Subject: flying-wing survey drone, 60 a year

We are a small firm that builds survey aircraft to order, mostly one at a time for forest districts and land surveyors. We need an electric flying-wing drone for reconnaissance and mapping. We expect to build about 60 a year, at a middle price: cost matters, but not before a safe return.

It must carry 1.2 kg for 3 hours at 60 km/h or more, drawing 285 W on average from a 43.2 V supply, which suits the motor controllers we stock. Take-off mass should be 11 kg. The span must stay under 3.3 m, and no piece may be longer than 1.7 m once it is taken apart for the car. Two people should rig it in about ten minutes with nothing but hexagon keys.

The payload includes our stabilised day and thermal camera turret: 0.4 kg, 91 mm across, 105 mm high, hung from four M3 holes on a 36 mm square. Its computer measures 100 x 50 x 30 mm. The camera must see all round from 20 degrees below the horizon downward.

Customers work from clearings about 100 m across, with 20 m trees round them, on stubble and stones. There is no strip. Our catapult launches the aircraft by a ring of 5 mm steel, with up to 650 N. It has to land in the same clearing and fly again the same day. If main power fails it must still come down at less than 5 m/s. Light rain is normal.

We are a light plastics and joinery workshop. We do not laminate composites, 60 a year will not pay for steel moulds, and our printer takes nothing longer than 380 mm.

## Design

The mass and the landing pull against each other, so I start there. The brief asks for 11 kg, but 3 hours at 285 W is 855 Wh. Two lithium-ion packs of 497 Wh give 994 Wh and weigh 3.8 kg before anything else is drawn. As I don't trust the 11 kg yet, I size the landing for 13 kg.

**Down into a clearing**

A belly landing over 20 m trees at a glide of 10:1 uses 200 m before the aircraft touches. The clearing has 100 m. A net would be one more thing to carry and aim for. So it comes down under a parachute. An annular canopy of 6 m² with a drag coefficient of 2.2 gives √(2 × 13 × 9.81 / (1.225 × 2.2 × 6)) = 4.0 m/s, and ½ × 13 × 4.0² = 104 J to absorb.

Four squat cones of expanded polypropylene under the belly take that. They crush at 0.13 MPa, and widen from 64 mm at the sole to 120 mm at the root, so the force climbs from 1.5 kN to about 4.1 kN in 38 mm. There are 47 mm before a screw head meets the ground. One screw changes a pad. The deceleration is about 32 g, and that sizes much of the structure.

It also shapes the ends of the aircraft. The downturned tips stand only 25 mm above the pads' soles, so they reach the ground in every landing. Each turns up about an 8 mm pin by as much as 45 degrees, and magnets hold it down in flight.

The propeller goes behind, on a raised pod. In the nose it would spoil the camera's view and the airspeed probe's air. Its 360 mm disc turns 63 mm above the chord plane, which leaves 126 + 63 − 180 = 9 mm to the soles. The blades therefore fold aft, each by a torsion spring, when the motor stops.

The parachute lies in a smooth box right of the middle. A spring of 54 N throws it out once a servo arm releases the lid. Even if the catch carried all 54 N at a friction of 0.3, the arm would need 54 × 0.3 × 0.022 = 0.36 N m, and the servo gives 0.6 N m lasting. A backup pack feeds this servo and the autopilot when the main battery is dead. I take 900 N as the canopy opens, about 7 g at 13 kg. It goes into a milled aluminium eye screwed to two plywood keels, above the estimated centre of gravity, so that the aircraft hangs level.

The catapult's hook sits between the same keels. With the ring 21.5 mm below two bolts 32 mm apart, 650 N puts 545 N on each M4, or 23 MPa on the two 3 mm keels. The hook opens aft, so the ring drops off by itself.

**A camera that must hang out and must not be hit**

A fixed turret low enough to see would be struck as the pads crush. A window would keep it inside, but acrylic blinds the thermal camera. So the turret rides on a carriage and passes through an open 100 mm well. A 28 mm crank lowers it 56 mm, and both ends of the stroke are dead centres, so the servo holds nothing there. Halfway, 1.5 kg × 9.81 × 0.028 = 0.41 N m is asked. The load hangs 65 mm ahead of the rods, so a friction of 0.3 in the guides brings that to about 0.8 N m: more than the servo's 0.6 N m lasting, but only for a moment, and well under its peak of 1.8. Lowered, the lens centre is 40 mm above the soles and 150 mm from the nearest sole's edge, so it sees past from 15 degrees down.

**Wings that come off**

Each panel has 0.32 of the 1.0 m² of wing. At 4 g it lifts about 160 N, 0.51 m out: 82 N m at the root. A carbon tube, 20 mm outside and 16 mm inside, has a section modulus of 464 mm³, so it sees 177 MPa. Landing is harder: a 1.5 kg wing at 32 g, centred 0.5 m out, gives about 240 N m. I design the body's centre for 300 N m. There the sleeves lie in a box between plywood plates of 4 and 6 mm, each capped by two carbon bars. The tube itself sees about 520 MPa at the root, which a drop test has to prove. First I must compare it with the maker's bending strength; a 12 mm bore would bring it to 350 MPa.

Two 8 mm pins, 200 mm apart, take the twist. An M5 set screw, reached through the belly, stands in a groove of the front pin. Two turns free the wing, and its electrical plug parts with it.

One digital servo a side works each elevon, with arm and horn both 22 mm, so 1:1. At 30 m/s, with a hinge-moment coefficient of 0.3, the elevon asks 551 Pa × 0.042 m² × 0.068 m × 0.3 = 0.47 N m of 0.6 lasting and 1.8 peak. The wing is too thin for the servo to stand, so it lies on its side under a cover in the lower skin.

**Skins without laminating**

Printed skins would need several joints in each 1.1 m panel. Injection moulds are out at 60 a year. I choose 1.0 mm PC-ABS sheet, vacuum-formed over six simple moulds and trimmed on a router. Body and wings split on the chord plane, so each half leaves its mould freely. A glass tape laid wet along the nose seams would be laminating, so the skins are glued there to rigid nylon strips inside. A wing's seam is 1.23 m long: three strips would be 410 mm each, too long for the printer, so it has four of about 310 mm. Sheet that thin would flutter alone, so six polystyrene webs in each wing keep the free width under 45 mm over most of the panel, along with plywood ribs and a spar with carbon caps. Bulkheads, trays and all ribs but those at the tips are laser-cut birch plywood that slots together and needs few jigs. Hatches, tips, pod and boxes are nylon printed in powder, all inside 380 mm. Elevons are solid cedar.

The price is mass: about 1.7 m² of skin at 1 mm is 1.9 kg, and a sandwich would weigh less.

**Drive and wiring**

A 190 KV outrunner on 43.2 V turns the propeller directly. Cruise needs roughly 210 W at the shaft at 5,500 rpm, or 0.36 N m; the motor gives 0.9 lasting, and its own ball bearings take the thrust. It bolts to a 4 mm aluminium firewall. The controller's heat sink lies in the pod's air scoop.

The packs sit side by side in the nose to balance the motor. They join in series through a loop key in the belly, 600 mm ahead of the propeller, so the aircraft is armed with its hatches shut. The main supply leads run aft by the left bay wall; switch and latch leads run by the right. A power board carries a 40 A fuse and the converters for servos, autopilot and payload.

**Building and service**

The body frame is slotted and bonded first, then set into the lower shell. Pads, autopilot and radio follow, and the upper shell closes it. The other avionics go in through the hatches. Once the turret and the crank's screw are off, one screw under the belly lets both lift rods drop out, and the carriage leaves by the payload hatch. Each wing servo comes out with its cover.

**Against the brief**

- Mass, 11 kg: missed. I add up 12.5 kg with 0.7 kg of payload aboard, so 13.0 kg with all 1.2 kg. This is what formed skins and plywood cost. Even with no skins at all it would weigh 13.0 − 1.9 = 11.1 kg, so I need your answer before release: can you accept 13.0 kg, and does your catapult bring that to flying speed with its 650 N?
- Payload, 1.2 kg: the lift's servo raises it by calculation. To be tested in landing, where up to 1.5 × 32 × 9.81 = 470 N hangs on the crank and the servo's shaft. I still have to ask its maker what side load it bears; if less, the raised carriage needs a rest of its own. The 91 mm turret fits its 100 mm well, and the computer its shelf.
- 3 hours: 994 / 285 = 3.5 h, if cruise really draws 285 W. Packs below 86% of their capacity no longer do. But at the 10:1 glide above, 60 km/h takes 12.8 N × 16.7 m/s = 214 W before the propeller's losses, more than the shaft's 210 W. So the drag has to be worked out before release, and cut if that glide holds. To be tested, with the speed; I aim at 70 km/h.
- 43.2 V: met, by two packs of 21.6 V in series.
- Span: met, 2.96 m of 3.3. Longest piece: met, a wing with its tip at 1.54 m of 1.7.
- Camera view: met, from 15 degrees down against 20. Nearer the horizon the pads hide up to a third of the circle.
- Catapult, 650 N on a 5 mm ring: the ring fits its 6 mm throat, and the bolts press the keels with 23 MPa, where birch plywood bears about 65; the launch is to be tested.
- Descent under 5 m/s: 4.0 m/s calculated; the release on backup power is to be tested.
- Landing in the clearing and flying again: to be tested, with drift in wind and the wing tube as the doubts. A 5 m/s wind carries it 25 m for each 20 m of height, so opening height and wind limit have to be set.
- Rain: to be tested. Three hatches have gaskets, but the parachute lid has none, because tape could stick, and the camera well and the pod's scoop are open. Drains lead out what enters, but the boards need a coating, which isn't specified yet.
- Rigging in ten minutes: hexagon keys are enough; the time is to be tested.
- Workshop limits: met for the printer, with 379 mm as the longest piece, and for moulds. No laminating: met, as printed nylon strips join the skins at every nose seam; the wings' glued seam has to be tested. Metal parts must be ordered outside.
- Price: not costed; the parts list has to be priced.

design.py (build123d, millimetres) builds the pieces and their assembly, and ends with product, the parts list, where each made piece names the folder of its shop programs. Its other words: bodies: what moves as one, the first standing still; joins: how the copies of a body hold; joints: a tree, each at 0 in the pose drawn; stops: copies that meet at the end of a range; loops: pins that close a linkage; springs: their two ends; cables: drawn only; order: each copy with the way it comes from, and how far; show: about six seconds of the product at work; yearly: how many are made in a year; spec: the ratings, loads, sizes and flows of such a product; drives: what moves each axis; tools: tool points with their payload; balances: it walks, flies, swims or balances. Part 1 of 5:

FILE: design.py
"""Electric flying-wing survey drone: x along the span to the left wing, y aft, z up."""

import math
from bisect import bisect
from functools import cache

from build123d import *


# ================================================================ sizes
# Outer shape. Body pieces have their origin on the chord plane at the nose; wing pieces on it at the root seam.
SPAN = 2960
DATUM = 126  # chord plane above the floor, on which the belly pads stand
ROOT, PANEL, SEAM = 280, 1104, 0.4  # centre line to the root seam; root seam to tip seam; gap at the root
DIHEDRAL, WASHOUT, LEAD_SWEEP, TRAIL_SWEEP = 3.8, 3, 27.8, 21.8
ROOT_NOSE, ROOT_CHORD = 73, 356
FLARE, FLARE_SPAN = 14, 70  # the trailing edge flares into the body
WING_TOP, WING_BOTTOM = 0.055, 0.057  # of the chord
SKIN = 1.0
BOND = 0.15  # glue line
TRIM_R = 3.2  # inside corners that the router leaves
NOSE_LAP_W, NOSE_LAP_T, NOSE_LAP_ENDS = 25, 1, (3, 250)  # the body's nose seam lies on two rigid strips
WING_LAPS, WING_LAP, WING_LAP_GAP, RIB_NOSE = ("root", "inner", "outer", "tip"), (1.4, 10.5), 0.2, 12.5  # each wing's lies on four; where their inner faces start and end behind the nose; the gap between two; where the ribs start behind them
# Wear film over each wing root: its corners on the body, and on the wing from the seam; thickness; corner radius
BODY_FILM, WING_FILM, FILM_T, FILM_R = [(250, 123), (191, 154), (191, 207)], [(284, 270), (253, 346)], 0.15, 12
FILM_SEAM = (123, 216)  # y of its edges at the root seam

# Body stations: x, nose y, tail y, height, depth, share of the wing's profile
BODY = [(0, -5, 807, 72, 65, 0), (40, -3.5, 799, 71, 64.5, 0), (80, 2, 773, 68, 63, 0), (120, 10, 730, 63, 60, 0), (160, 21, 668, 55.5, 54, 0),
        (190, 31, 604, 46, 46, 0.05), (215, 41, 535, 35.5, 36, 0.3), (235, 50, 488, 27.5, 28, 0.6), (255, 59.5, 457, 22.5, 23.3, 0.87),
        (ROOT, ROOT_NOSE, ROOT_NOSE + ROOT_CHORD + FLARE, ROOT_CHORD * WING_TOP, ROOT_CHORD * WING_BOTTOM, 1), (305, 86, 442, 19.5, 20, 1)]
# Profiles, top (1) and bottom (-1): share of the greatest height, at the square root of the share of the chord
STEPS = (0, 0.14, 0.28, 0.42, 0.56, 0.7, 0.8, 0.9, 1)
PROFILE = {("body", 1): (0, 0.26, 0.53, 0.8, 0.99, 0.91, 0.67, 0.35, 0), ("body", -1): (0, 0.34, 0.65, 0.89, 1, 0.95, 0.77, 0.43, 0),
           ("wing", 1): (0, 0.31, 0.61, 0.88, 1, 0.79, 0.52, 0.24, 0), ("wing", -1): (0, 0.33, 0.63, 0.88, 1, 0.89, 0.66, 0.35, 0)}
# Wing tip along its curl: run, x and z of its chord line, nose and tail behind those at the seam, share of the seam's thickness
TIP = [(0, 0, 0, 0, 0, 1), (25, 25, -1.5, 22, 9, 0.93), (50, 48, -9, 65, 21, 0.78), (75, 68, -24, 112, 36, 0.62), (100, 79, -46, 147, 54, 0.52),
       (130, 82, -76, 180, 77, 0.45), (180, 83, -126, 238, 117, 0.36), (234, 83, -180, 298, 160, 0.29)]
TIP_WALL, TIP_HOLLOW = 1.1, 200
# The tips reach the ground in every landing, so each kicks up about a pin along the span. Two magnets hold it on a tongue with 1.8 N m, where flight asks 0.7; two turns of a set screw free it
TIP_PIVOT_Y, TIP_GAP, TIP_KICK, TIP_BUSH, TIP_SCREW_L, TIP_BOSS_BACK = 688, 0.3, 45, (18, 20), 8, 7
TIP_PEG_R, TIP_PEG, TIP_PEG_PLAY = 16, (5, 4), 0.6  # the peg that ends the kick, in an arc round the pin
TIP_TONGUE_Y, TIP_TONGUE, TIP_TONGUE_TOP, TIP_TONGUE_PLAY = 780, (17, 20), 6, 0.5
MAGNET, MAGNET_SUNK, POWDER_HOLE = (12, 3), 0.15, 6
TIP_RIB_BLOCKS = [[(1084, 675), (1102, 675), (1102, 707), (1084, 699)], [(1092, 770), (1102, 770), (1102, 788), (1092, 788)]]  # in plan: round the bush, and behind the tongue

# Hatches in plan
FRONT_HATCH = dict(half=186, nose=43, corner=73, rear=170, r=20)
MIDDLE_HATCH, MIDDLE_HATCH_R = [(16, 196), (188, 196), (186, 394), (16, 384)], 18
REAR_HATCH = dict(half=84, front=427, rear=540, r=16)
HATCH_SCREWS = {"front": [(-78, 54), (78, 54)], "payload": [(44, 202), (160, 202)], "rear": [(-48, 433), (48, 433)]}
LID_PINS = [(-x, y) for x, y in HATCH_SCREWS["payload"]]
HATCH_WALL, HATCH_GAP = 1.6, 0.6
RIM_INSET, RIM_T, RIM_DEPTH = 16.5, 2, 11  # the rib that stiffens each hatch
RECESS, LEDGE_T, FRAME_LAP, GASKET, GASKET_INSETS = 3.6, 1.2, 7, 3, (1, 7)  # the tape is squeezed by a third
LEDGE = {"front": 7, "payload": 10, "parachute": 10, "rear": 10}  # the battery passes the narrow one
POP_AT = {"front": (72, 59), "payload": (50, 207), "rear": (42, 438)}  # a spring beside one screw raises the freed edge of each hatch
POP_SPRING, POP_CUP_D = dict(wire=0.7, outer=7, active_coils=7, free_length=21, fitted_length=11), 10  # 12 N
LID_RECESS = HATCH_WALL + 0.8  # the parachute lid has no tape that could stick; rain leaves by the holes in the box and the belly
FRAME_LONGEST = 379  # what the printer takes
TONGUES = {"front": (-100, 100), "payload": (60, 145), "parachute": (-145, -60), "rear": (-45, 45)}  # x of the tongues at each rear edge
TONGUE_W, TONGUE_T, TONGUE_REACH, TONGUE_PLAY = 16, 2, 4, 0.2
NUT_BOSS_D, NUT_BOSS_L, SCREW_POST_D = 7.4, 5.5, 5.6
LID_PIN_D, LID_PIN_HEAD, LID_PIN_HOLE, LID_PIN_L, LID_PIN_TAPER = 3, 5.4, 3.8, 6.5, (0.8, 3.2)
LID_PIN_OUTLINE = [(LID_PIN_D / 2 - LID_PIN_TAPER[0], -LID_PIN_L), (LID_PIN_D / 2, LID_PIN_TAPER[1] - LID_PIN_L), (LID_PIN_D / 2, -1.5), (LID_PIN_HEAD / 2, -0.3)]
GRILLE_Y, GRILLE_D, GRILLE_H, GRILLE_SEAT, GRILLE_PAD = 476, 58, 8.5, 1.4, 3.6
GRILLE_SLOTS = ((4.5, 7.5), (11, 14), (16.5, 19))  # inner and outer radius
GRILLE_LEG = 6.5
FAN, FAN_T, FAN_HOLES, FAN_BORE = 40, 10, 32, 38  # 40 mm fan pattern
TRAP_D, TRAP_DEPTH, TRAP_RIM, TRAP_POST, TRAP_SEAT, TRAP_SPOUT, TRAP_HOLE = 60, 12, 6, 8.6, 3, (4.4, 2.6, 7), (534, 14)  # rain trap under the fan; y and size of the tray's hole for its hose
THIN = 1.2  # wall of the printed boxes

PLY, THICK_PLY, COLLAR_PLY, ROOT_PLY, SLOT_PLAY, TAB = 3, 4, 6, 9, 0.2, 24
JOINER_Y, JOINER_Z, JOINER_D, JOINER_BORE, JOINER_DEPTH = 262, -1, 20, 16, 230
SLEEVE_D, SLEEVE_BORE, SLEEVE_L, SLEEVE_COLLAR = 22, 20.1, JOINER_DEPTH + PLY + 1, 29
COLLARS = [end + way * (k + 0.5) * (COLLAR_PLY + 0.1) for end, way in ((-ROOT_PLY, -1), (-SLEEVE_L, 1)) for k in range(4)]  # four at each end of the body's sleeve
FRONT_BULKHEAD, REAR_BULKHEAD, TAIL_BULKHEAD = 183, 418, 575
# The sleeves lie in a box between two plates, which carry 300 N m across the body in a landing: 25 MPa at most in the plywood, and 1.1 MPa in the collars' glue
SPAR_BOX, SPAR_TOP, SPAR_LAP, BOX_WEB_PLY, BOX_WEB_TOP, BOX_WEB_RAMP = 27.2, 34, 22, 6, 3, (245, 25)
SPAR_BULKHEAD, BOX_WEB = JOINER_Y + (SPAR_BOX + THICK_PLY) / 2, JOINER_Y - (SPAR_BOX + BOX_WEB_PLY) / 2
BAR, BAR_L, BAR_Z = 4, 300, {SPAR_BULKHEAD: (26, -49), BOX_WEB: (-4, -49)}  # two square carbon bars cap each plate, bonded into slots
KEEL_X, WALL_X, WALL_FRONT, TAIL_WEB_X, TAIL_WEB_END = PLY + 0.05, 197, 72, 34, 728
BAY = (KEEL_X + PLY / 2 + 0.1, WALL_X - PLY / 2 - 0.1)  # clear width between keel and wall
CABLE_X, CABLE_Z, CABLE_HOLE, COAX_X, COAX_HOLE = 180, 10, 25, 210, 7
GROMMET_BORE, GROMMET_D, GROMMET_FLANGE = 19, 28, 2  # an XT60 plug passes
BATTERY_TRAY_Z, BATTERY_TRAY_FRONT, BEARER_X = -35.5, [(157, 102), (135, 84), (45, 54)], 125
AVIONICS_Z, AVIONICS_HALF, NEST_PLAY = -19, 135, 0.3
SHELF_BACK, SHELF_Z = 244, {1: 8, -1: 38}  # tops of the computer shelf and the latch shelf
BATTERY_TABS, SHELF_TABS, AVIONICS_TABS = (-125, -20, 20, 125), (45, 135), (-75, 75)
HOOK_Y, HOOK_Z, HOOK_PITCH, HOOK_DROP, HOOK_THROAT, HOOK_SLOT = 218, -48, 32, 30, (18.5, 24.5), (50, 6.4)
# The bridle eye lies flush in the spine, over the centre of gravity as it is with the parachute out, which is left of the middle
EYE_Y, EYE_TILT, EYE_SIZE, EYE_HEAD, EYE_SUNK, EYE_PLAY = 334, -3, (32, 40, 25), 6, 0.2, 0.4
EYE_THROAT, EYE_THROAT_X, EYE_MOUTH_R, EYE_GROOVE, EYE_PIN, EYE_PIN_Z, EYE_SCREWS = (7, 16), 7.5, 4, 10, (6, 20), -17, [(-14, -19), (14, -19)]
BRIDLE_SLOT, BRIDLE_TAPE = 8, (50, 0.15)
PAD_X, PAD_Y, PAD_ROOT, PAD_SOLE, PAD_H, PAD_LAND = 70, {"front": 152, "rear": 515}, 120, 64, 60, 5
PAD_BOSS, PAD_BORE, PAD_WASHER, PAD_SQUEEZE, PAD_PLAY, SEAT_RIM, SEAT_RIBS, SEAT_TIE, SEAT_DRAIN = (10, 9), 9.7, (20, 1.5), 0.5, 0.6, 4, 32, 6, 8
PAD_WEBS, PAD_WEB_FRONT = {"inner": PAD_X - SEAT_RIBS, "outer": PAD_X + SEAT_RIBS}, 90
DRAIN_D, LIMBER_R = 5, 4  # a drain at the lowest point of each bay, and notches that lead the water past the webs
DRAINS = [*[(x, y) for x in (-10, 10) for y in (FRONT_BULKHEAD - 6, BOX_WEB - 8, SPAR_BULKHEAD - 7, SPAR_BULKHEAD + 7)], (0, REAR_BULKHEAD + 6), (0, TAIL_BULKHEAD + 6)]

# Wing root and wing frame
PIN_Y, PIN_Z, PIN_D, PIN_PLAY, PIN_L, PIN_NOSE, PIN_LEAD = 335, -1.5, 8, 0.05, 46, (2, 8), 6  # the rear pin enters first, by its lead
LOCK_Y, PLUG_Y, PLUG, PLUG_FLANGE = 135, 302, (18, 8), (26, 12, 2)
BUSH_D, BUSH_SPIGOT, BUSH_CHAMFER, BUSH_MOUTH, PIN_BUSH, LOCK_BUSH = 11, ROOT_PLY + SEAM / 2, 0.3, 9.8, (14, 18), (22, 20)  # each one's diameter behind the rib, and length
LOCK_SCREW, LOCK_PITCH, LOCK_SCREW_L, LOCK_AT, LOCK_KEY_HOLE = 5, 0.8, 10, 14.6, 5.5  # two turns free the wing; the screw stands in the belly's hole before it leaves its thread, so it cannot fall inside
GROOVE_D, GROOVE_W, GROOVE_AT = 5.6, LOCK_SCREW + 0.2, PIN_BUSH[1] + LOCK_AT
RIBS = {"root": (SEAM + ROOT_PLY / 2, ROOT_PLY), "sleeve": (232, PLY), "elevon": (472.3, PLY), "outer": (790, PLY), "tip": (PANEL - THICK_PLY / 2 - 0.1, THICK_PLY)}  # x, thickness
SPAR_SHARE, CAP, CAP_DEPTH = 0.28, (10, 1), SKIN + 0.25  # place on the chord; carbon strip; its depth under the outside
SPAR_ENDS, SPAR_TAB, DOUBLER = (SEAM + ROOT_PLY + 0.8, PANEL - THICK_PLY - 0.9), (8, 22), (80, 33)  # two doublers box the sleeve into the web
DOUBLER_ASIDE = (PLY + THICK_PLY) / 2 + 0.05  # the rear one runs on to the root rib, and its tab shares the web's mortise
FOAM_T, LEAD_SHARE, LEAD_HOLE = 10, 0.6, 7  # the servo's lead runs between two of them
FOAM_WEBS = {"nose": (0.14, 35, 1074), "middle": (0.39, 35, 1088), "inner": (0.53, 35, 590), "outer": (0.53, 684, 1088), "aft": (0.67, 35, 575), "trailing": (0.81, 35, 467)}

# Elevons, in the hinge's frame: x outward along it, y aft
ELEVON_FROM, ELEVON_CHORD, ELEVON_GAPS, ELEVON_TRAVEL = 474, 68, (4.5, 8), 25
ELEVON_NOSE, ELEVON_BEVEL, ELEVON_T, ELEVON_EDGE = (2, 3), 3.5, 13.4, 1.8
SHROUD, REAR_SPAR_Y = -0.2, -2.2  # where the skins end; the rear spar's back
HINGES, HINGE_D, HINGE_KNUCKLE, HINGE_STEMS = (45, 250, 440, 630), 3, 3.6, (18, 18)
HINGE_BLOCK = (20, 10)  # on the rear spar, round each hinge's barbed stem
LINK_X, ARM, ARM_T, ROD, SERVO_Z = 170, 22, 3, 67, 2  # plane of arm and horn; their length; rod length
HORN_FOOT, HORN_PEGS, HORN_PEG_D, HORN_PEG_L = (6, 34, 14, 2), (12, 26), 4, 5
COVER, COVER_AT, COVER_LAP, COVER_R = (60, 70), (LINK_X - 15, -ROD + 9), 7, 6
SERVO, SERVO_AXIS, SERVO_UP, SERVO_EARS, SERVO_HOLES, SERVO_EAR_T = (35, 15, 30), 8.5, 9, 50, 43, 2  # wing servo
SPLINE_D, ARM_Z, BALL_W = 5.9, 14, 6  # 25-tooth servo spline; middle of the arm above the ears; rod end's ball

# Parachute lid and latch
LID_OPEN, LANYARD_HOLE = 100, 3
LATCH_X, LATCH_Y, CATCH_W, CATCH_T, CATCH_LAP, CATCH_RAMP = -102, 222, 16, 4, 8, (4.5, 1.5)
LID_RIBS, LID_CROSS_RIB = (-60, -88, -116, -144), 262
BOX, BOX_AT, BOX_R, BOX_FLOOR_Z, BOX_TOP, BOX_PLAY = (152, 100.5), (-95, SPAR_BULKHEAD + THICK_PLY / 2 + 0.1 + THIN + 100.5 / 2), 18, -44.2, 8, 0.5  # inside; its top lies so far under the outside
# The spring presses with 54 N, holds 3.6 J, and follows the pack until it is out. Lifting pack and lid out, 12 N of cloth friction and the air through the vents take 2.2 J before the pack is clear, and it leaves at 2 m/s
EJECTOR_SPRING, EJECTOR_T, EJECTOR_SEAT_Z = dict(wire=2.2, outer=37, active_coils=12, free_length=180, fitted_length=46), 1.6, -55.8
BOX_VENT, BOX_VENTS = (32, 38), (106, 44)  # four windows in the floor, and their pitch

# Payload and equipment
TURRET_X, TURRET_Y, TURRET_H, TURRET_W, TURRET_BALL, TURRET_BASE, TURRET_HOLES = 92, 333, 105, 91, 72, (68, 18), 36
DAMPER_D, DAMPER_H, DAMPER_STUD, DAMPERS = 10, 10, 10, (104, 60)
WELL_D, WELL_FLANGE, WELL_RIM = 100, 10, 6  # the turret looks out of an open well in the belly
# Camera lift: a crank in a slot lowers the turret into the open air, and draws it in for launch and landing. Both ends are dead centres
LIFT_ARM, LIFT_Z, CRANK_SLEEVE, DECK_Z, DECK_DEPTH, DECK_WALL, DECK_BORE = 28, 6, (6, 8), 29, 16, 2.4, TURRET_W + 5
LIFT_RODS, LIFT_ROD_Y, LIFT_ROD, GUIDE_D, GUIDE_L, GUIDE_PLAY = (50, 106), 398, (6, 100), 12, 36, 0.25
DECK_PLAN, SLOT_WALL = [(32, 295), (152, 295), (152, 368), (114, 396), (32, 396)], (5, LIFT_ARM + GUIDE_L / 2)  # thickness and top of the wall with the slot
GUSSET, DAMPER_NUT_BORE = (8, 374), 11  # thickness and toe of the gusset ahead of each guide; room for a socket on the dampers' nuts
LIFT_HALF, LIFT_SHELF, LIFT_SCREWS = LIFT_ARM + GUIDE_L / 2 + 0.3, 4, [(x, z) for x in (64, 92) for z in (-12, 40)]  # between the rods, with their nuts over the avionics tray
KEEPER_W, KEEPER_T, KEEPER_POST, KEEPER_PEG, KEEPER_SEAT_Z, KEEPER_BOSS_Z, KEEPER_PLAY = 14, 1.6, 8, 6.4, -62, -54, 0.6  # one screw under the belly lets both rods drop out
PACK, PACK_X, PACK_Y, STRAP = (155, 89, 67), 79.5, 135.5, (20, 1.2)  # 24 cells 21700 with their protection and wrap
PULL_LOOP, PULL_LOOP_Y = (70, 14, 5), 22
XT90, XT90_AT, XT90_PITCH, XT90_PIN = (18, 21, 10), -51, 11, (4.5, 8)  # each half; where they meet on the pack
# Switch panel, sunk in the belly 600 mm ahead of the propeller
SWITCHES, SWITCHES_R, SWITCHES_AT, SWITCHES_Z, SWITCHES_FLANGE, KEY_X, TOGGLES, TOGGLE_HOLE = (72, 48), 12, (-150, 216), -34, 6, -128, (-152, -173), 6.3
KEY_FLANGE, KEY_SCREWS, TOGGLE_BUSH, TOGGLE_DEPTH = (42, 14, 2.5), 32, (6, 8), 15
BOARD_T, BOARD_R, STANDOFF, BOARD_INSET, BOARD_Y = 1.6, 3, 10, 4, 483
POWER_BOARD, POWER_BOARD_X, PLUG_BOARD, PLUG_BOARD_X = (96, 84), 23, (42, 84), -50
POWER_PLUGS = {"battery": (30, -31), "controller": (30, 31), "link": (-42, 0), "payload": (-30, -37), "radio": (-18, -37), "fan": (-6, -37)}  # from the board's middle
SIGNAL_PLUGS = {"link": (15, 0), "autopilot": (-15, 1.25), "left servo": (1.25, -36), "right servo": (0, -29), "latch": (0, -22), "lift": (1.25, -14), "switches": (3, 28), "throttle": (-6, 35), "backup": (6, 35)}
XT60_PITCH, FUSE_AT, FUSE_PEG = 7.2, (24, -14), 2.4
UNITS = {"Autopilot": ((44, 82, 16), (-108, 500)), "Radio": ((40, 70, 15), (108, 510)), "Satellite receiver": ((36, 36, 13), (-55, 552)), "Backup battery": ((60, 30, 15), (55, 552))}
COMPUTER, COMPUTER_AT, AIR_SENSOR, AIR_SENSOR_AT = (100, 50, 30), (95, 215), (24, 16, 8), (-30, 62.5)
AERIAL, AERIAL_AT = (70, 12, 1), (324, -1.5)  # upright, so that their nulls point up and down
TAPE, FOAM_MOUNT = 0.1, 5

# Probe
PROBE_D, PROBE_TIP, PROBE_Z = 4, -63, -8
PROBE_L, SOCKET, SOCKET_Y = 128, (11, 24), 44
UNION, UNION_BORE_L, NIPPLE, NIPPLES = (8, 12), 8.5, (2.4, 6), {"static": (3, -36), "total": (10, -24)}  # along the union, and x on the sensor

# Motor pod and propeller
POD_Z, POD_D, POD_WALL, POD_END = 63, 48, 1.7, 805
POD_BASE, POD_BASE_Y, POD_BASE_T = (63, 86), 688, 2.2  # half axes of the oval
# Pylon, a bell under the motor tube: y, half width and z of its foot
PYLON = [(636, 47, 26), (662, 58, 20), (688, 62, 15), (714, 59, 11), (740, 48, 7), (760, 33, 4), (776, 16, 5), (790, 8, 17), (POD_END, 5, 33)]
PYLON_FLARE, PYLON_ROOM = 1.6, (652, 758)
MOUTH, MOUTH_FLOOR, MOUTH_FLOOR_T = [(632, 29), (660, 35), (683, 43), (702, 56), (716, 71), (728, 90)], 33, 2  # (y, z) along the scoop's edge
POD_SCREWS, POD_SEAT, POD_COUNTERBORE, POD_SPIGOT, POD_SHELL_HOLE = [(0, 619), (-51, 656), (51, 656), (-37, 737), (37, 737)], 1.8, 8.4, 7.6, 9
SINK, SINK_Y, SINK_TOP, FIN_H, FIN_GAP, FINS = (36, 73, 13), 680, 35, 7, 3.2, 8
SINK_EAR_X, SINK_EAR_Y, SINK_EAR = 23.5, 695, (9, 3)
CONTROLLER, POD_OPENING, SADDLE_T = (32, 66, 12), (62, 92), 2.4
MOTOR_D, MOTOR_L, MOTOR_SHAFT, MOTOR_SHAFT_L, MOTOR_FLAT, MOTOR_CIRCLE = 42, 50, 6, 17, 0.5, 25  # 4250 outrunner, its base and leads forward
FIREWALL_Y, FIREWALL_D, FIREWALL_T, FIREWALL_BORE, FIREWALL_VENT, FIREWALL_VENTS = 750, 44.2, 4, 10, 8, 31
FIREWALL_CIRCLE, LUG_W, LUG_L, LUG_BORE = 38, 8, 8.5, 31.6  # four screws draw it against lugs in the pod
HUB_D, HUB_L, HUB_GAP, HUB_CHAMFER, HUB_BORE, HUB_BORE_L, HUB_SCREW, HUB_SCREW_AT = 28, 19, 3, 0.8, MOTOR_SHAFT + 0.02, 13.5, 4, 7
HUB_THREAD, HUB_PITCH, HUB_THREAD_FROM, HUB_STUD = 8, 1.25, HUB_L + 10, 22
YOKE, YOKE_R, YOKE_FLOOR, YOKE_BORE, YOKE_HOLE, PIVOT_R = (52, 15, 12), 2, 2, HUB_THREAD + 0.05, 3.1, 19
PIVOT_D, PIVOT_PLAY = 4, 0.05  # each blade turns on the ground shoulder of its screw, which its 1100 N bend with 330 MPa
ARBOR, BLADE_WASHER = (5, 5), (7, 0.5)  # the spring's sleeve under the screw's head, and the washer under its nut
# A torsion spring folds each blade as the motor stops, with 11 N mm against the 8.7 of its weight; from 400 rpm the blades stand open
FOLD_WIRE, FOLD_COIL, FOLD_TURNS, FOLD_BEND_R, FOLD_WOUND = 0.6, 6.2, 7, 1.2, 165  # wire, mean diameter, whole turns, bends, degrees wound with the blade open
FOLD_LEG, FOLD_HOLE, FOLD_ARM = 9, (1, 4), (8.6, 3)  # the leg in the yoke's hole; the arm under the blade's root, and its end
FORK_RELIEF_D, FORK_RELIEF_IN = 3.2, 0.6  # drilled in the forks' corners
DRIVE_PIN_D, DRIVE_PIN_L, DRIVE_PIN_R, DRIVE_PIN_DEPTH = 3, 12, 7.5, 8
PROPELLER_D, PROPELLER_PITCH, PROPELLER_ANGLE, BLADE_ROOT = 360, 254, 30, (8, 9)
BLADE = [(30, 10, 7), (45, 19, 5.5), (65, 26, 4.4), (88, 29, 3.5), (112, 28, 2.8), (136, 24.5, 2.2), (155, 19, 1.7), (171, 13, 1.3), (PROPELLER_D / 2, 6, 0.8)]  # radius, chord, thickness

CLEAR = {3: 3.4, 4: 4.5, 5: 5.5}  # clearance holes, ISO 273
INSERT = {3: (4, 4), 4: (5, 6)}  # heat-set inserts: hole, length
PILOT = 2.3  # for 2.9 tapping screws
UP = (Align.CENTER, Align.CENTER, Align.MIN)
DOWN = (Align.CENTER, Align.CENTER, Align.MAX)


# ================================================================ the outer surface
def tan(degrees):
    return math.tan(math.radians(degrees))


def cos(degrees):
    return math.cos(math.radians(degrees))


def sin(degrees):
    return math.sin(math.radians(degrees))


def spaced(a, b, count):
    return [a + (b - a) * k / (count - 1) for k in range(count)]


def curve(xs, ys):
    """The natural cubic spline through a table, as a function."""
    n, h = len(xs), [b - a for a, b in zip(xs, xs[1:])]
    m, gain = [0.0] * n, [0.0] * n
    for i in range(1, n - 1):
        pivot = 2 * (h[i - 1] + h[i]) - h[i - 1] * gain[i - 1]
        gain[i] = h[i] / pivot
        m[i] = (6 * ((ys[i + 1] - ys[i]) / h[i] - (ys[i] - ys[i - 1]) / h[i - 1]) - h[i - 1] * m[i - 1]) / pivot
    for i in range(n - 2, 0, -1):
        m[i] -= gain[i] * m[i + 1]

    @cache
    def at(x):
        i = min(max(bisect(xs, x) - 1, 0), n - 2)
        a, b = (xs[i + 1] - x) / h[i], (x - xs[i]) / h[i]
        return a * ys[i] + b * ys[i + 1] + ((a**3 - a) * m[i] + (b**3 - b) * m[i + 1]) * h[i] ** 2 / 6

    return at


def curves(rows):
    """One spline for each column of a table, over its first column."""
    first, *others = zip(*rows)
    return [curve(first, column) for column in others]


SHAPE = {key: curve(STEPS, heights) for key, heights in PROFILE.items()}
BODY_LINES = curves([(-row[0], *row[1:]) for row in BODY[:0:-1]] + BODY)
TIP_LINES = curves(TIP)
BODY_STATIONS = spaced(-ROOT - 6, ROOT + 6, 45)
WING_STATIONS = [-6 + (PANEL + 12) * (0.22 * t + 0.78 * t * t) for t in spaced(0, 1, 25)]


def body(x, u, side):
    """(y, z) on the body's outside at station x. u runs from nose to tail; side 1 is the top, -1 the belly, 0 the parting."""
    nose, tail, top, bottom, share = (line(x) for line in BODY_LINES)
    rise = side and (1 - share) * SHAPE["body", side](u) + share * SHAPE["wing", side](u)
    return nose + (tail - nose) * u * u, side * ((top if side > 0 else bottom) * rise + SKIN)


def wing_nose(x):
    return ROOT_NOSE + x * tan(LEAD_SWEEP)


def wing_tail(x):
    return ROOT_NOSE + ROOT_CHORD + x * tan(TRAIL_SWEEP)


def wing_y(x, share):
    return wing_nose(x) + share * (wing_tail(x) - wing_nose(x))


def wing(x, u, side):
    """The same for the left wing, in its own frame; the washout raises the trailing edge."""
    chord = wing_tail(x) - wing_nose(x)
    flare = FLARE * max(1 - x / FLARE_SPAN, 0) ** 3
    lift = (wing_tail(PANEL) - wing_nose(PANEL)) * tan(WASHOUT) * x / PANEL
    rise = side and chord * (WING_TOP if side > 0 else WING_BOTTOM) * SHAPE["wing", side](u)
    return wing_nose(x) + (chord + flare) * u * u, lift * u * u + side * (rise + SKIN)


def under(form, x, u, side, depth):
    """(y, z) at a depth under the outside, measured square to it."""
    (y, z), (ya, za), (yb, zb), (yx, zx) = form(x, u, side), form(x, u - 1e-4, side), form(x, u + 1e-4, side), form(x + 0.01, u, side)
    run = math.hypot(yb - ya, zb - za)
    ny, nz = side * (zb - za) / run, -side * (yb - ya) / run
    depth *= math.hypot(1, ((yx - y) * ny + (zx - z) * nz) / 0.01)
    return y + ny * depth, z + nz * depth


@cache
def height(form, x, y, side, depth=0):
    """z over a point of the plan, at a depth under the outside."""
    low, high = 0.0, 1.0
    for _ in range(18):
        u = (low + high) / 2
        at, z = under(form, x, u, side, depth)
        low, high = (u, high) if at < y else (low, u)
    return z


def on_skin(form, x, y, side):
    """A place on the outside, with z pointing out of it."""
    slope_x = height(form, x + 1, y, side) - height(form, x - 1, y, side)
    slope_y = height(form, x, y + 1, side) - height(form, x, y - 1, side)
    return Location(Plane((x, y, height(form, x, y, side)), x_dir=(2, 0, slope_x), z_dir=Vector(-slope_x, -slope_y, 2) * side))


def profile(form, x, side, depth=0, start=0, end=1, count=21):
    """The line of one surface at station x."""
    points = [(x, *under(form, x, u, side, depth)) for u in spaced(start, end, count)]
    if depth and end == 1:  # the inside ends on the parting
        points[-1] = (x, *form(x, 1, 0))
    return Edge.make_spline(points, parameters=list(range(count)))


def lines(*points):
    return [Edge.make_line(a, b) for a, b in zip(points, points[1:])]


def closed(first, second):
    return Wire([first, *lines(first @ 1, second @ 1), second, *lines(second @ 0, first @ 0)])


def stations(form):
    return BODY_STATIONS if form is body else WING_STATIONS


@cache
def half_shell(form, side):
    """An upper or lower skin before it is trimmed. The two meet on a narrow land at the nose."""
    sections = []
    for x in stations(form):
        outer, inner = profile(form, x, side), profile(form, x, side, SKIN)
        land = [(x, (edge @ 0).Y, 0) for edge in (inner, outer)]
        sections.append(Wire([outer, *lines(outer @ 1, inner @ 1), inner, *lines(inner @ 0, *land, outer @ 0)]))
    return Solid.make_loft(sections)


# Patches of the skin that covers and seats are cut from: form, side, x from and to, u from and to
BACK, TAIL, BELLY, SERVO_BAY = (body, 1, -205, 205, 0.17, 0.9), (body, 1, -78, 78, 0.82, 0.995), (body, -1, 20, 165, 0.5, 0.82), (wing, -1, 570, 730, 0.45, 0.93)
SWITCH_BAY, BODY_ROOT, WING_ROOT = (body, -1, -200, -100, 0.45, 0.64), (body, 1, 184, 286, 0.3, 0.68), (wing, 1, -6, 295, 0.3, 0.72)
PAD_BAYS = {"front": (body, -1, -140, 140, 0.24, 0.56), "rear": (body, -1, -140, 140, 0.7, 0.94)}


@cache
def core(patch, depth):
    """All that lies deeper than depth under a patch."""
    form, side, x0, x1, start, end = patch
    tops = [profile(form, x, side, depth, start, end, 13) for x in spaced(x0, x1, 5 + round((x1 - x0) / 22))]
    return Solid.make_loft([closed(top, *lines(*[(p.X, p.Y, -side * 30) for p in (top @ 0, top @ 1)])) for top in tops])


def prism(plan):
    """An outline in plan, drawn up and down through the whole aircraft."""
    return Solid.extrude(plan.moved(Pos(0, 0, -100)), (0, 0, 200))


def layer(plan, patch, outer, inner):
    """What lies within an outline in plan, between two depths under the outside."""
    return (prism(plan) & core(patch, outer)) - core(patch, inner)


def grown(plan, by):
    return Face(plan.outer_wire().offset_2d(by))


def rounded(width, length, radius, at=Location()):
    plan = Face.make_rect(width, length)
    return plan.fillet_2d(radius, plan.vertices()).moved(at)


def disc(d, at=(0, 0)):
    return Face(Wire.make_circle(d / 2)).moved(Pos(*at))


def lap_section(top, bottom, inner_top, inner_bottom):
    return Wire([top, *lines(top @ 1, inner_top @ 1), inner_top, *lines(inner_top @ 0, inner_bottom @ 0), inner_bottom, *lines(inner_bottom @ 1, bottom @ 1), bottom, *lines(bottom @ 0, top @ 0)])


@cache
def wing_lap(name):
    """One of the strips in the left wing's nose seam. Its inner faces start a little behind the nose, which is too sharp to be followed at their depth."""
    length = (SPAR_ENDS[1] - SPAR_ENDS[0]) / len(WING_LAPS)
    start, sections = SPAR_ENDS[0] + WING_LAPS.index(name) * length, []
    for x in spaced(start, start + length - WING_LAP_GAP, 6):
        first, last = [math.sqrt(back / (wing_tail(x) - wing_nose(x))) for back in WING_LAP]
        sections.append(lap_section(*[profile(wing, x, side, SKIN + BOND + depth, u, last) for depth, u in ((0, 0), (NOSE_LAP_T, first)) for side in (1, -1)]))
    return Solid.make_loft(sections)


def nose_lap(form, xs, thick, glue):
    """Laps the seam from inside, by half its width on each skin."""
    sections = []
    for x in xs:
        sides = [profile(form, x, side, SKIN + glue + depth) for depth in (0, thick) for side in (1, -1)]
        sections.append(lap_section(*[edge.trim(0, (NOSE_LAP_W / 2 - SKIN) / edge.length) for edge in sides]))
    return Solid.make_loft(sections)


def web(form, place, start, end, thick, depth=SKIN + BOND, nose=1.0, count=31):
    """The outline of a plate that stands in the x-z plane of place and follows the inside of both skins. nose over 1 crowds its points at the start."""

    def reach(t, w, side):
        z = 0
        for _ in range(2):
            p = (place * Pos(t, w, z)).position
            z += height(form, round(p.X, 3), round(p.Y, 3), side, depth) - p.Z
        return side * z

    run = [start + (end - start) * k**nose for k in spaced(0, 1, count)]
    return Face(closed(*[Edge.make_spline([(t, side * min(reach(t, w, side) for w in (-thick / 2, thick / 2)), 0) for t in run]) for side in (1, -1)]))


def tip_section(run, wall=0):
    """The wing's end section, shortened, thinned and turned square to the curl; with wall, the room inside it."""
    x, z, nose, tail, thick = (line(run) for line in TIP_LINES)
    angle = run and math.degrees(math.atan2(z - TIP_LINES[1](run + 0.1), TIP_LINES[0](run + 0.1) - x))
    front, chord = wing_nose(PANEL) + nose, wing_tail(PANEL) - wing_nose(PANEL) + tail - nose
    sides = []
    for side in (1, -1):
        points = []
        for u in spaced(0.24, 0.88, 9) if wall else spaced(0, 1, 15):
            middle = wing(PANEL, u, 0)[1]
            rise = (wing(PANEL, u, side)[1] - middle - side * SKIN) * thick + side * (SKIN - wall * (1 + (1 - u) ** 2)) + middle * cos(angle) ** 2
            points.append((x + rise * sin(angle), front + chord * u * u, z + rise * cos(angle)))
        sides.append(Edge.make_spline(points, parameters=list(range(len(points)))))
    return closed(*sides)


# ================================================================ places
def other(place):
    """The place of a piece's mirror image on the right side."""
    plane, flip = Plane(place), lambda v: Vector(-v.X, v.Y, v.Z)
    return Location(Plane(flip(plane.origin), x_dir=-flip(plane.x_dir), z_dir=flip(plane.z_dir)))


def pair(*places):
    """The places on the left, and then those on the right, of a piece that is symmetric about its own x-z plane."""
    return [*places, *(other(place) * Rot(0, 0, 180) for place in places)]


def along(start, end, up=(0, 0, 1)):
    """A place at start whose x points to end."""
    way = (Vector(end) - Vector(start)).normalized()
    return Location(Plane(start, x_dir=way, z_dir=Vector(up) - way * way.dot(Vector(up))))


def grid(width, length):
    return [(sx * width / 2, sy * length / 2) for sx in (-1, 1) for sy in (-1, 1)]


def circle(d, count, start=0):
    return [(d / 2 * cos(start + 360 * k / count), d / 2 * sin(start + 360 * k / count)) for k in range(count)]


def lengthwise(x):
    """An upright plate whose own x runs aft."""
    return Pos(x, 0, 0) * Rot(0, 0, 90)


def rear_edge(name, x):
    """y of a hatch's rear edge."""
    (x0, y0), (x1, y1) = MIDDLE_HATCH[3], MIDDLE_HATCH[2]
    return {"front": FRONT_HATCH["rear"], "rear": REAR_HATCH["rear"]}.get(name) or y0 + (abs(x) - x0) * (y1 - y0) / (x1 - x0)


def hinge_point(x):
    y = wing_tail(x) - ELEVON_CHORD
    return Vector(x, y, (height(wing, x, y, 1) + height(wing, x, y, -1)) / 2)


def chord_middle(x, y):
    return (height(wing, x, y, 1) + height(wing, x, y, -1)) / 2


def chord_line(share):
    """An upright plate along the wing, at a share of the chord."""
    return along(*[(x, wing_y(x, share), 0) for x in (0, PANEL)])


def sweep_at(share):
    return math.degrees(math.atan2(wing_y(PANEL, share) - wing_y(0, share), PANEL))


def spar_point(x, side=0):
    y = wing_y(x, SPAR_SHARE)
    return Vector(x, y, side and height(wing, x, y, side, CAP_DEPTH + CAP[1] / 2))


AIRCRAFT = Pos(0, 0, DATUM)
WING = Pos(ROOT, 0, 0) * Rot(0, -DIHEDRAL, 0)
OUTWARD, INWARD, AFT, FLIP = Rot(0, 90, 0), Rot(0, -90, 0), Rot(-90, 0, 0), Rot(180, 0, 0)  # z turned to +x, -x, +y and -z
BODY_ROOT_RIB = WING * lengthwise(-ROOT_PLY / 2)
SPAR, SPAR_SWEEP = chord_line(SPAR_SHARE), sweep_at(SPAR_SHARE)
CAP_ENDS = (SPAR_ENDS[0] + 2, SPAR_ENDS[1] - 2)
AT_JOINER, AT_PIN, AT_LOCK, AT_PLUG = (Pos(0, y, z) for y, z in ((JOINER_Y, JOINER_Z), (PIN_Y, PIN_Z), (LOCK_Y, 0), (PLUG_Y, PIN_Z)))
BODY_BUSH, WING_BUSH = Pos(SEAM / 2, 0, 0) * INWARD, Pos(SEAM / 2, 0, 0) * OUTWARD  # their faces meet in the seam
LOCK = AT_LOCK * BODY_BUSH * Pos(0, 0, LOCK_AT) * INWARD  # on the front pin's axis; z points down the set screw
CAPS = [along(*[spar_point(x, side) for x in CAP_ENDS], Plane(on_skin(wing, PANEL / 2, wing_y(PANEL / 2, SPAR_SHARE), side)).z_dir) for side in (1, -1)]

TIP_SEAM = Pos(PANEL + TIP_GAP, 0, 0)
TIP_PIVOT = Pos(0, TIP_PIVOT_Y, chord_middle(PANEL, TIP_PIVOT_Y))  # this place and the next are in the tip's frame
TIP_MAGNETS = Pos(TIP_TONGUE[0] / 2, TIP_TONGUE_Y, TIP_TONGUE_TOP)
TIP_BEARING = TIP_SEAM * TIP_PIVOT * Pos(-0.1, 0, 0) * INWARD
TIP_LOCK = TIP_BEARING * Pos(0, 0, LOCK_AT) * INWARD  # z points down the set screw

ELEVON_MIDDLE = (ELEVON_FROM + PANEL) / 2
HINGE_RUN = hinge_point(PANEL) - hinge_point(ELEVON_FROM)
HINGE = along(hinge_point(ELEVON_FROM), hinge_point(PANEL), HINGE_RUN.cross(Vector(ELEVON_MIDDLE, *wing(ELEVON_MIDDLE, 1, 0)) - hinge_point(ELEVON_FROM)))
ELEVON_WIDTH = ELEVON_CHORD * cos(TRAIL_SWEEP)
ELEVON_ENDS = (ELEVON_GAPS[0] / cos(TRAIL_SWEEP), HINGE_RUN.length - ELEVON_GAPS[1] / cos(TRAIL_SWEEP))
ELEVON_SECTION = [(ELEVON_NOSE[0], -ELEVON_NOSE[1]), (ELEVON_BEVEL, -ELEVON_T / 2), (ELEVON_WIDTH, -ELEVON_EDGE / 2), (ELEVON_WIDTH, ELEVON_EDGE / 2), (ELEVON_BEVEL, ELEVON_T / 2), ELEVON_NOSE]
ELEVON_TAPER = math.degrees(math.atan2((ELEVON_T - ELEVON_EDGE) / 2, ELEVON_WIDTH - ELEVON_BEVEL))
UNDERSIDE = Pos(0, ELEVON_BEVEL, -ELEVON_T / 2) * Rot(ELEVON_TAPER, 0, 0)  # of the elevon, in the hinge's frame
REAR_SPAR = HINGE * Pos(0, REAR_SPAR_Y - THICK_PLY / 2, 0)
SERVO_PLACE = HINGE * Location(Plane((LINK_X - ARM_Z, -ROD, SERVO_Z), x_dir=(0, -1, 0), z_dir=(1, 0, 0)))
SERVO_MIDDLE = SERVO_AXIS - SERVO[0] / 2
EAR_HOLES = [(SERVO_MIDDLE + s * SERVO_HOLES / 2, 0) for s in (-1, 1)]
ROD_X = LINK_X + ARM_T / 2 + BALL_W / 2
ARM_END, HORN_END = Vector(ROD_X, -ROD, SERVO_Z - ARM), Vector(ROD_X, 0, -ARM)
LINK = HINGE * Location(Plane(ARM_END, x_dir=(HORN_END - ARM_END).cross(Vector(-1, 0, 0)), z_dir=HORN_END - ARM_END))  # z along the rod
LINK_LENGTH = (HORN_END - ARM_END).length
COVER_PLAN = Pos(*tuple((HINGE * Pos(*COVER_AT)).position)[:2]) * Rot(0, 0, TRAIL_SWEEP)
COVER_SCREWS = [on_skin(wing, *tuple((COVER_PLAN * Pos(*at)).position)[:2], -1) for at in grid(COVER[0] - 9, COVER[1] - 9)]

HATCH_FASTENERS = [on_skin(body, *at, 1) for spots in HATCH_SCREWS.values() for at in spots]
GRILLE = on_skin(body, 0, GRILLE_Y, 1) * Pos(0, 0, -GRILLE_SEAT)
LID_MIDDLE = sum(TONGUES["parachute"]) / 2
LID_EDGE = [Vector(x, y := rear_edge("parachute", x), height(body, x, y, 1)) for x in (*TONGUES["parachute"], LID_MIDDLE)]
LID_HINGE = along(LID_EDGE[2], LID_EDGE[2] + LID_EDGE[0] - LID_EDGE[1])  # touches the opening's rear edge; x outward, y forward
LATCH = Pos(LATCH_X, LATCH_Y, SHELF_Z[-1])
TURRET = Pos(TURRET_X, TURRET_Y, DECK_Z + DAMPER_H)
TURRET_DROP = TURRET_H - TURRET_BALL / 2
LIFT_ROD_Z = LIFT_HALF + LIFT_SHELF - 1 - LIFT_ROD[1]  # the rods' tops stand in blind holes
KEEPER = Pos(sum(LIFT_RODS) / 2, LIFT_ROD_Y, KEEPER_SEAT_Z)
LIFT_SERVO = Pos(TURRET_X, REAR_BULKHEAD - PLY / 2 - PLY, LIFT_Z) * Rot(90, 0, 0)
CRANK = LIFT_SERVO * Pos(0, LIFT_ARM, ARM_Z + ARM_T / 2)
KEY = Pos(KEY_X, SWITCHES_AT[1], SWITCHES_Z) * FLIP * Rot(0, 0, 90)
KEY_HOLES = [(s * KEY_SCREWS / 2, 0) for s in (-1, 1)]
UNION_Y = PROBE_TIP + PROBE_L - UNION_BORE_L
BOARD_Z = AVIONICS_Z + STANDOFF
BOARD_HOLES = [(x + dx, BOARD_Y + dy) for size, x in ((POWER_BOARD, POWER_BOARD_X), (PLUG_BOARD, PLUG_BOARD_X)) for dx, dy in grid(*(v - 2 * BOARD_INSET for v in size))]
KEEL_BOLTS, KEEL_FACE = [(HOOK_Y + s * HOOK_PITCH / 2, HOOK_Z) for s in (-1, 1)], KEEL_X + PLY / 2
EYE_TOP = height(body, 0, EYE_Y, 1) - EYE_SUNK
EYE, EYE_ON_KEEL = Pos(0, EYE_Y, EYE_TOP) * Rot(EYE_TILT, 0, 0), Pos(EYE_Y, EYE_TOP) * Rot(0, 0, EYE_TILT)
PAD_TOP = PAD_H - DATUM
PADS = [Pos(x, y, PAD_TOP) * FLIP for y in PAD_Y.values() for x in (PAD_X, -PAD_X)]  # z points to the ground
POD_SEATS = [(x, y, round(height(body, x, y, 1) + POD_SEAT, 1)) for x, y in POD_SCREWS]
POD_INSERT_DROP = POD_SEAT + SKIN + 1
SINK_BASE = SINK_TOP - SINK[2]
PHASE_Y = SINK_Y + SINK[1] / 2 + 8.5
FIREWALL = Pos(0, FIREWALL_Y, POD_Z) * AFT
MOTOR = FIREWALL * Pos(0, 0, FIREWALL_T)
HUB = Pos(0, POD_END + HUB_GAP, POD_Z) * AFT * Rot(0, 0, -PROPELLER_ANGLE)
PIVOT_Z = YOKE_FLOOR + BLADE_ROOT[1] / 2
BLADES = [HUB * Rot(0, 0, turn) * Pos(PIVOT_R, 0, HUB_L + PIVOT_Z) for turn in (0, 180)]


# ================================================================ body shells and hatches
@cache
def hatch_corners(name):
    with BuildSketch() as plan:
        if name == "front":
            half, nose, corner, rear, _ = FRONT_HATCH.values()
            with BuildLine():
                Polyline((-half, corner), (-half, rear), (half, rear), (half, corner))
                ThreePointArc((half, corner), (0, nose), (-half, corner))
            make_face()
        elif name == "rear":
            half, front, rear, _ = REAR_HATCH.values()
            Polygon((-half, front), (half, front), (half, rear), (-half, rear), align=None)
        else:
            Polygon(*(MIDDLE_HATCH if name == "payload" else [(-x, y) for x, y in MIDDLE_HATCH[::-1]]), align=None)
    return plan.face()


@cache
def hatch_plan(name, inset=0):
    plan = grown(hatch_corners(name), -inset) if inset else hatch_corners(name)
    radius = {"front": FRONT_HATCH["r"], "rear": REAR_HATCH["r"]}.get(name, MIDDLE_HATCH_R)
    return plan.fillet_2d(max(radius - inset, 4), plan.vertices())


HATCHES = ("front", "payload", "parachute", "rear")
SHELL_HALF = {1: ROOT + SEAM - 0.1 - (ROOT_CHORD * WING_TOP + SKIN) * tan(DIHEDRAL), -1: ROOT + SEAM - 0.1}  # just clear of the wing skins
POD_CUTOUT = rounded(*POD_OPENING, 6, Pos(0, SINK_Y + 5))
HOOK_CUTOUT = rounded(HOOK_SLOT[1], HOOK_SLOT[0], HOOK_SLOT[1] / 2 - 0.05, Pos(0, HOOK_Y))
WELL_CUTOUT = disc(WELL_D, (TURRET_X, TURRET_Y))
SWITCH_CUTOUT = rounded(*SWITCHES, SWITCHES_R, Pos(*SWITCHES_AT))
KEEPER_POSTS = [(KEEPER.position.X, KEEPER_POST), *[(x, KEEPER_PEG) for x in LIFT_RODS]]
BELLY_HOLES = [*[(on_skin(body, *at, -1), DRAIN_D) for at in DRAINS], *[(place * Pos(0, 0, LOCK_BUSH[0]), LOCK_KEY_HOLE) for place in pair(WING * LOCK)],
               *[(Pos(x, LIFT_ROD_Y, height(body, x, LIFT_ROD_Y, -1)) * FLIP, d + KEEPER_PLAY) for x, d in KEEPER_POSTS]]
EYE_CUTOUT = Face.make_rect(EYE_SIZE[0] + EYE_PLAY, EYE_SIZE[1] + 2 * EYE_PLAY).moved(Pos(0, EYE_Y))  # under a tape
BRIDLE_CUTOUT = Face.make_rect(2 * EYE_SIZE[0], BRIDLE_SLOT).moved(Pos(0, EYE_Y))


def shell_openings():
    """The bridle eye's cut-out joins the two in the middle."""
    return {"front hatch": hatch_plan("front"), "middle hatches": (hatch_plan("payload") + EYE_CUTOUT + hatch_plan("parachute")).face(), "rear hatch": hatch_plan("rear")}

def box_plan(grow=0):
    return rounded(BOX[0] + 2 * grow, BOX[1] + 2 * grow, BOX_R + grow, Pos(*BOX_AT))


def pop_seat(name):
    return on_skin(body, *POP_AT[name], 1) * Pos(0, 0, -HATCH_WALL - POP_SPRING["fitted_length"])


def spring_bore(spring):
    return spring["outer"] - 2 * spring["wire"]


def tongue_places(name):
    """A hatch's tongues hook under the ledge; the lid's pass it and hook under the rim of the opening."""
    return [on_skin(body, x, rear_edge(name, x) - LEDGE[name] * (name != "parachute"), 1) for x in TONGUES[name]]


def ledge_holes(name):
    """Where a hatch's screws, or the lid's pins, meet the outside."""
    return [on_skin(body, *at, 1) for at in HATCH_SCREWS.get(name, LID_PINS)]


def hatch_frame(name):
    """Bonded under the skin round an opening."""
    plan, screwed = hatch_plan(name), name in HATCH_SCREWS
    with BuildPart() as frame:
        add(layer(grown(plan, FRAME_LAP) - grown(plan, -LEDGE[name]), BACK, SKIN + BOND, RECESS + LEDGE_T))
        if screwed:
            with Locations(*[place * Pos(0, 0, 1 - RECESS) for place in ledge_holes(name)]):
                Cylinder(NUT_BOSS_D / 2, NUT_BOSS_L + 1.6, align=DOWN)
            with Locations(pop_seat(name) * Pos(0, 0, -THIN)):
                Cylinder(POP_CUP_D / 2, POP_SPRING["fitted_length"], align=UP)
            with Locations(pop_seat(name)):  # the spring's last coil is potted round the pip
                Cylinder(POP_SPRING["outer"] / 2 + 0.3, POP_SPRING["fitted_length"], align=UP, mode=Mode.SUBTRACT)
                Cylinder((spring_bore(POP_SPRING) - SLOT_PLAY) / 2, 2, align=UP)
                Cylinder(1, 6, mode=Mode.SUBTRACT)
        add(prism(plan) - core(BACK, RECESS if screwed else LID_RECESS), mode=Mode.SUBTRACT)
        if name in ("payload", "parachute"):
            add(prism(EYE_CUTOUT), mode=Mode.SUBTRACT)
        if not screwed:  # no ledge stands over the parachute's box
            add([prism(BRIDLE_CUTOUT), prism(box_plan())], mode=Mode.SUBTRACT)
            for x in TONGUES[name]:
                add(prism(rounded(TONGUE_W + 7, 4 * LEDGE[name], 1, Pos(x, rear_edge(name, x))) & grown(plan, 0.1)), mode=Mode.SUBTRACT)
        Box(FRAME_LONGEST if name == "front" else SPAN, 2000, 200, mode=Mode.INTERSECT)
        with Locations(*[place * Pos(0, 0, -RECESS - LEDGE_T / 2) for place in ledge_holes(name)]):
            Cylinder((INSERT[3][0] if screwed else LID_PIN_HOLE) / 2, 3 * NUT_BOSS_L, mode=Mode.SUBTRACT)
    return frame.part


def make_front_frame():
    return hatch_frame("front")


def make_payload_frame():
    return hatch_frame("payload")


def make_parachute_frame():
    return hatch_frame("parachute")


def make_rear_frame():
    return hatch_frame("rear")


def make_upper_shell():
    with BuildPart() as shell:
        add(half_shell(body, 1))
        Box(2 * SHELL_HALF[1], 2000, 200, mode=Mode.INTERSECT)
        add([prism(plan) for plan in (POD_CUTOUT, *shell_openings().values())], mode=Mode.SUBTRACT)
        with Locations(*POD_SEATS):
            Cylinder(POD_SHELL_HOLE / 2, 10, align=DOWN, mode=Mode.SUBTRACT)
    return shell.part


def make_lower_shell():
    with BuildPart() as shell:
        add(half_shell(body, -1))
        Box(2 * SHELL_HALF[-1], 2000, 200, mode=Mode.INTERSECT)
        add([prism(plan) for plan in (HOOK_CUTOUT, WELL_CUTOUT, SWITCH_CUTOUT)], mode=Mode.SUBTRACT)
        add([Solid.make_cylinder(d / 2, 10).moved(place * Pos(0, 0, -6)) for place, d in BELLY_HOLES], mode=Mode.SUBTRACT)
        with Locations(Pos(0, 0, PROBE_Z) * AFT):
            Cylinder(PROBE_D / 2 + 0.15, 20, mode=Mode.SUBTRACT)
    return shell.part


@cache
def make_left_nose_lap():
    """Bonded into the lower shell, it stands up as a joggle on which the upper shell closes."""
    return nose_lap(body, spaced(*NOSE_LAP_ENDS, 20), NOSE_LAP_T, BOND)


def make_right_nose_lap():
    return mirror(make_left_nose_lap(), Plane.YZ)


def film(patch, seam, corners):
    """Cut at the root seam, so that the wing comes off."""
    with BuildSketch() as plan:
        Polygon((seam, FILM_SEAM[0]), *corners, (seam, FILM_SEAM[1]), align=None)
        fillet([v for v in plan.vertices() if abs(v.X - seam) > 1], FILM_R)
    return layer(plan.face(), patch, -FILM_T - 0.05, -0.05)


@cache
def make_left_body_film():
    return film(BODY_ROOT, SHELL_HALF[1] - 0.1, BODY_FILM)


def make_right_body_film():
    return mirror(make_left_body_film(), Plane.YZ)


@cache
def make_left_wing_film():
    return film(WING_ROOT, SEAM + 0.1, WING_FILM)


def make_right_wing_film():
    return mirror(make_left_wing_film(), Plane.YZ)


def rim_plan(name, grow=0):
    """The lid has ribs inside its rim, which carry the ejector's push to the catch and the tongues."""
    inside = hatch_plan(name, RIM_INSET + RIM_T + grow)
    if name == "parachute":
        ribs = [Face.make_rect(RIM_T + 2 * grow, 200).moved(Pos(x, LID_CROSS_RIB + 100)) for x in LID_RIBS]
        inside -= [Face.make_rect(400, RIM_T + 2 * grow).moved(Pos(0, LID_CROSS_RIB)), *ribs]
    return hatch_plan(name, RIM_INSET - grow) - inside.faces()


def hatch_panel(name):
    """With its stiffening rim and two tongues."""
    low, root = RECESS + LEDGE_T + TONGUE_PLAY, -RIM_INSET - RIM_T - 3 + LEDGE[name] * (name != "parachute")
    with BuildPart() as rim:
        add(layer(rim_plan(name), BACK, HATCH_WALL / 2, RIM_DEPTH))
        if name in POP_AT:  # clear of the spring's cup
            with Locations(POP_AT[name]):
                Box(POP_CUP_D + 3, 3 * POP_CUP_D, 200, mode=Mode.SUBTRACT)
        if name == "payload":  # clear of the payload plate as it sways
            with Locations(TURRET):
                Box(DAMPERS[0] + 22, DAMPERS[1] + 30, PLY + 1.5, align=UP, mode=Mode.SUBTRACT)
    with BuildPart() as cover:
        add(layer(hatch_plan(name, HATCH_GAP), BACK, 0, HATCH_WALL))
        add(rim.part)
        with BuildSketch(*[Plane(place * OUTWARD * Rot(0, 0, 90)) for place in tongue_places(name)]):
            Polygon((root, -HATCH_WALL / 2), (root + 6, -low - TONGUE_T), (TONGUE_REACH, -low - TONGUE_T), (TONGUE_REACH, -low - 0.8), (TONGUE_REACH - 1.8, -low), (-1.5, -low), (-1.5, -HATCH_WALL / 2), align=None)
        extrude(amount=TONGUE_W / 2, both=True)
    return cover.part


def hatch(name):
    """Two countersunk screws draw its front down until their posts stand on the ledge."""
    with BuildPart() as cover:
        add(hatch_panel(name))
        if name == "rear":  # flat seats for the grille above and the fan below
            add(Solid.make_cylinder(GRILLE_D / 2 + 3, 10).moved(GRILLE * Pos(0, 0, -GRILLE_PAD)) & core(BACK, HATCH_WALL / 4))
            with Locations(GRILLE):
                Cylinder(GRILLE_D / 2 + 0.5, 3, align=UP, mode=Mode.SUBTRACT)
                Cylinder(FAN_BORE / 2 - 1.5, 20, mode=Mode.SUBTRACT)
                with GridLocations(FAN_HOLES, FAN_HOLES, 2, 2):
                    Cylinder(GRILLE_LEG / 2 + 0.5, 20, mode=Mode.SUBTRACT)
        with Locations(*ledge_holes(name)):
            with Locations((0, 0, -RECESS)):
                Cylinder(SCREW_POST_D / 2, RECESS - HATCH_WALL / 2, align=UP)
            Cone(0.9, 5.9, 5, mode=Mode.SUBTRACT)  # countersink 6.8 for ISO 10642 M3
            Cylinder(CLEAR[3] / 2, 3 * RECESS, mode=Mode.SUBTRACT)
    return cover.part


def make_front_hatch():
    return hatch("front")


def make_payload_hatch():
    return hatch("payload")


def make_rear_hatch():
    return hatch("rear")


LANYARD = on_skin(body, LID_MIDDLE, rear_edge("parachute", LID_MIDDLE) - RIM_INSET - RIM_T / 2, 1) * Pos(0, 0, -RIM_DEPTH / 2)


def make_parachute_lid():
    """The latch arm lies on the toe of its catch. Let go, it tips out of its tongues and leaves on the pilot chute's lanyard."""
    toe_top, post_y = SHELF_Z[-1] + ARM_Z - ARM_T / 2 - 0.05, LATCH_Y + ARM + 5
    with BuildPart() as catch:
        with BuildSketch(Plane.YZ.offset(LATCH_X)):
            Polygon((post_y - 1.5 - CATCH_LAP, toe_top), (post_y - 1.5 - CATCH_LAP, toe_top - CATCH_T), (post_y + CATCH_T, toe_top - CATCH_T), (post_y + 5 * CATCH_T, 75), (post_y, 75), (post_y, toe_top), align=None)
        extrude(amount=CATCH_W / 2, both=True)
        with BuildSketch(Plane.XZ.offset(-post_y)):  # the ramp on which the arm draws the lid down
            with Locations((LATCH_X - CATCH_W / 2, toe_top)):
                Polygon((0, 0), (0, -CATCH_RAMP[1]), (CATCH_RAMP[0], 0), align=None)
        extrude(amount=2 * CATCH_LAP, mode=Mode.SUBTRACT)
        add(core(BACK, HATCH_WALL / 2), mode=Mode.INTERSECT)
    with BuildPart() as lid:
        add(hatch_panel("parachute"))
        add(catch.part)
        with Locations(LANYARD * AFT):
            Cylinder(LANYARD_HOLE / 2, 3 * RIM_T, mode=Mode.SUBTRACT)
        with Locations(*[place * Pos(0, 0, 0.6) for place in ledge_holes("parachute")]):
            CounterSinkHole(LID_PIN_D / 2 + 0.05, LID_PIN_D + 0.65, 4, 90)
    return lid.part


def make_bridle_tape():
    length, thick = BRIDLE_TAPE
    return layer(rounded(EYE_SIZE[0] - EYE_PLAY, length, 1, Pos(0, EYE_Y)), BACK, -thick - 0.05, -0.05)


def make_lid_pin():
    with BuildPart() as pin:
        with BuildSketch(Plane.XZ):
            Polygon((0, 0), (0, -LID_PIN_L), *LID_PIN_OUTLINE, (LID_PIN_HEAD / 2, 0), align=None)
        revolve(axis=Axis.Z)
    return pin.part


def gasket(name):
    """Foam tape on the ledge; the hatch squeezes it."""
    plan = hatch_plan(name)
    with BuildPart() as tape:
        add(layer(grown(plan, -GASKET_INSETS[0]) - grown(plan, -GASKET_INSETS[1]), BACK, RECESS - GASKET, RECESS))
        with Locations(*ledge_holes(name)):
            Cylinder(SCREW_POST_D / 2 + 0.15, 3 * RECESS, mode=Mode.SUBTRACT)
    return tape.part
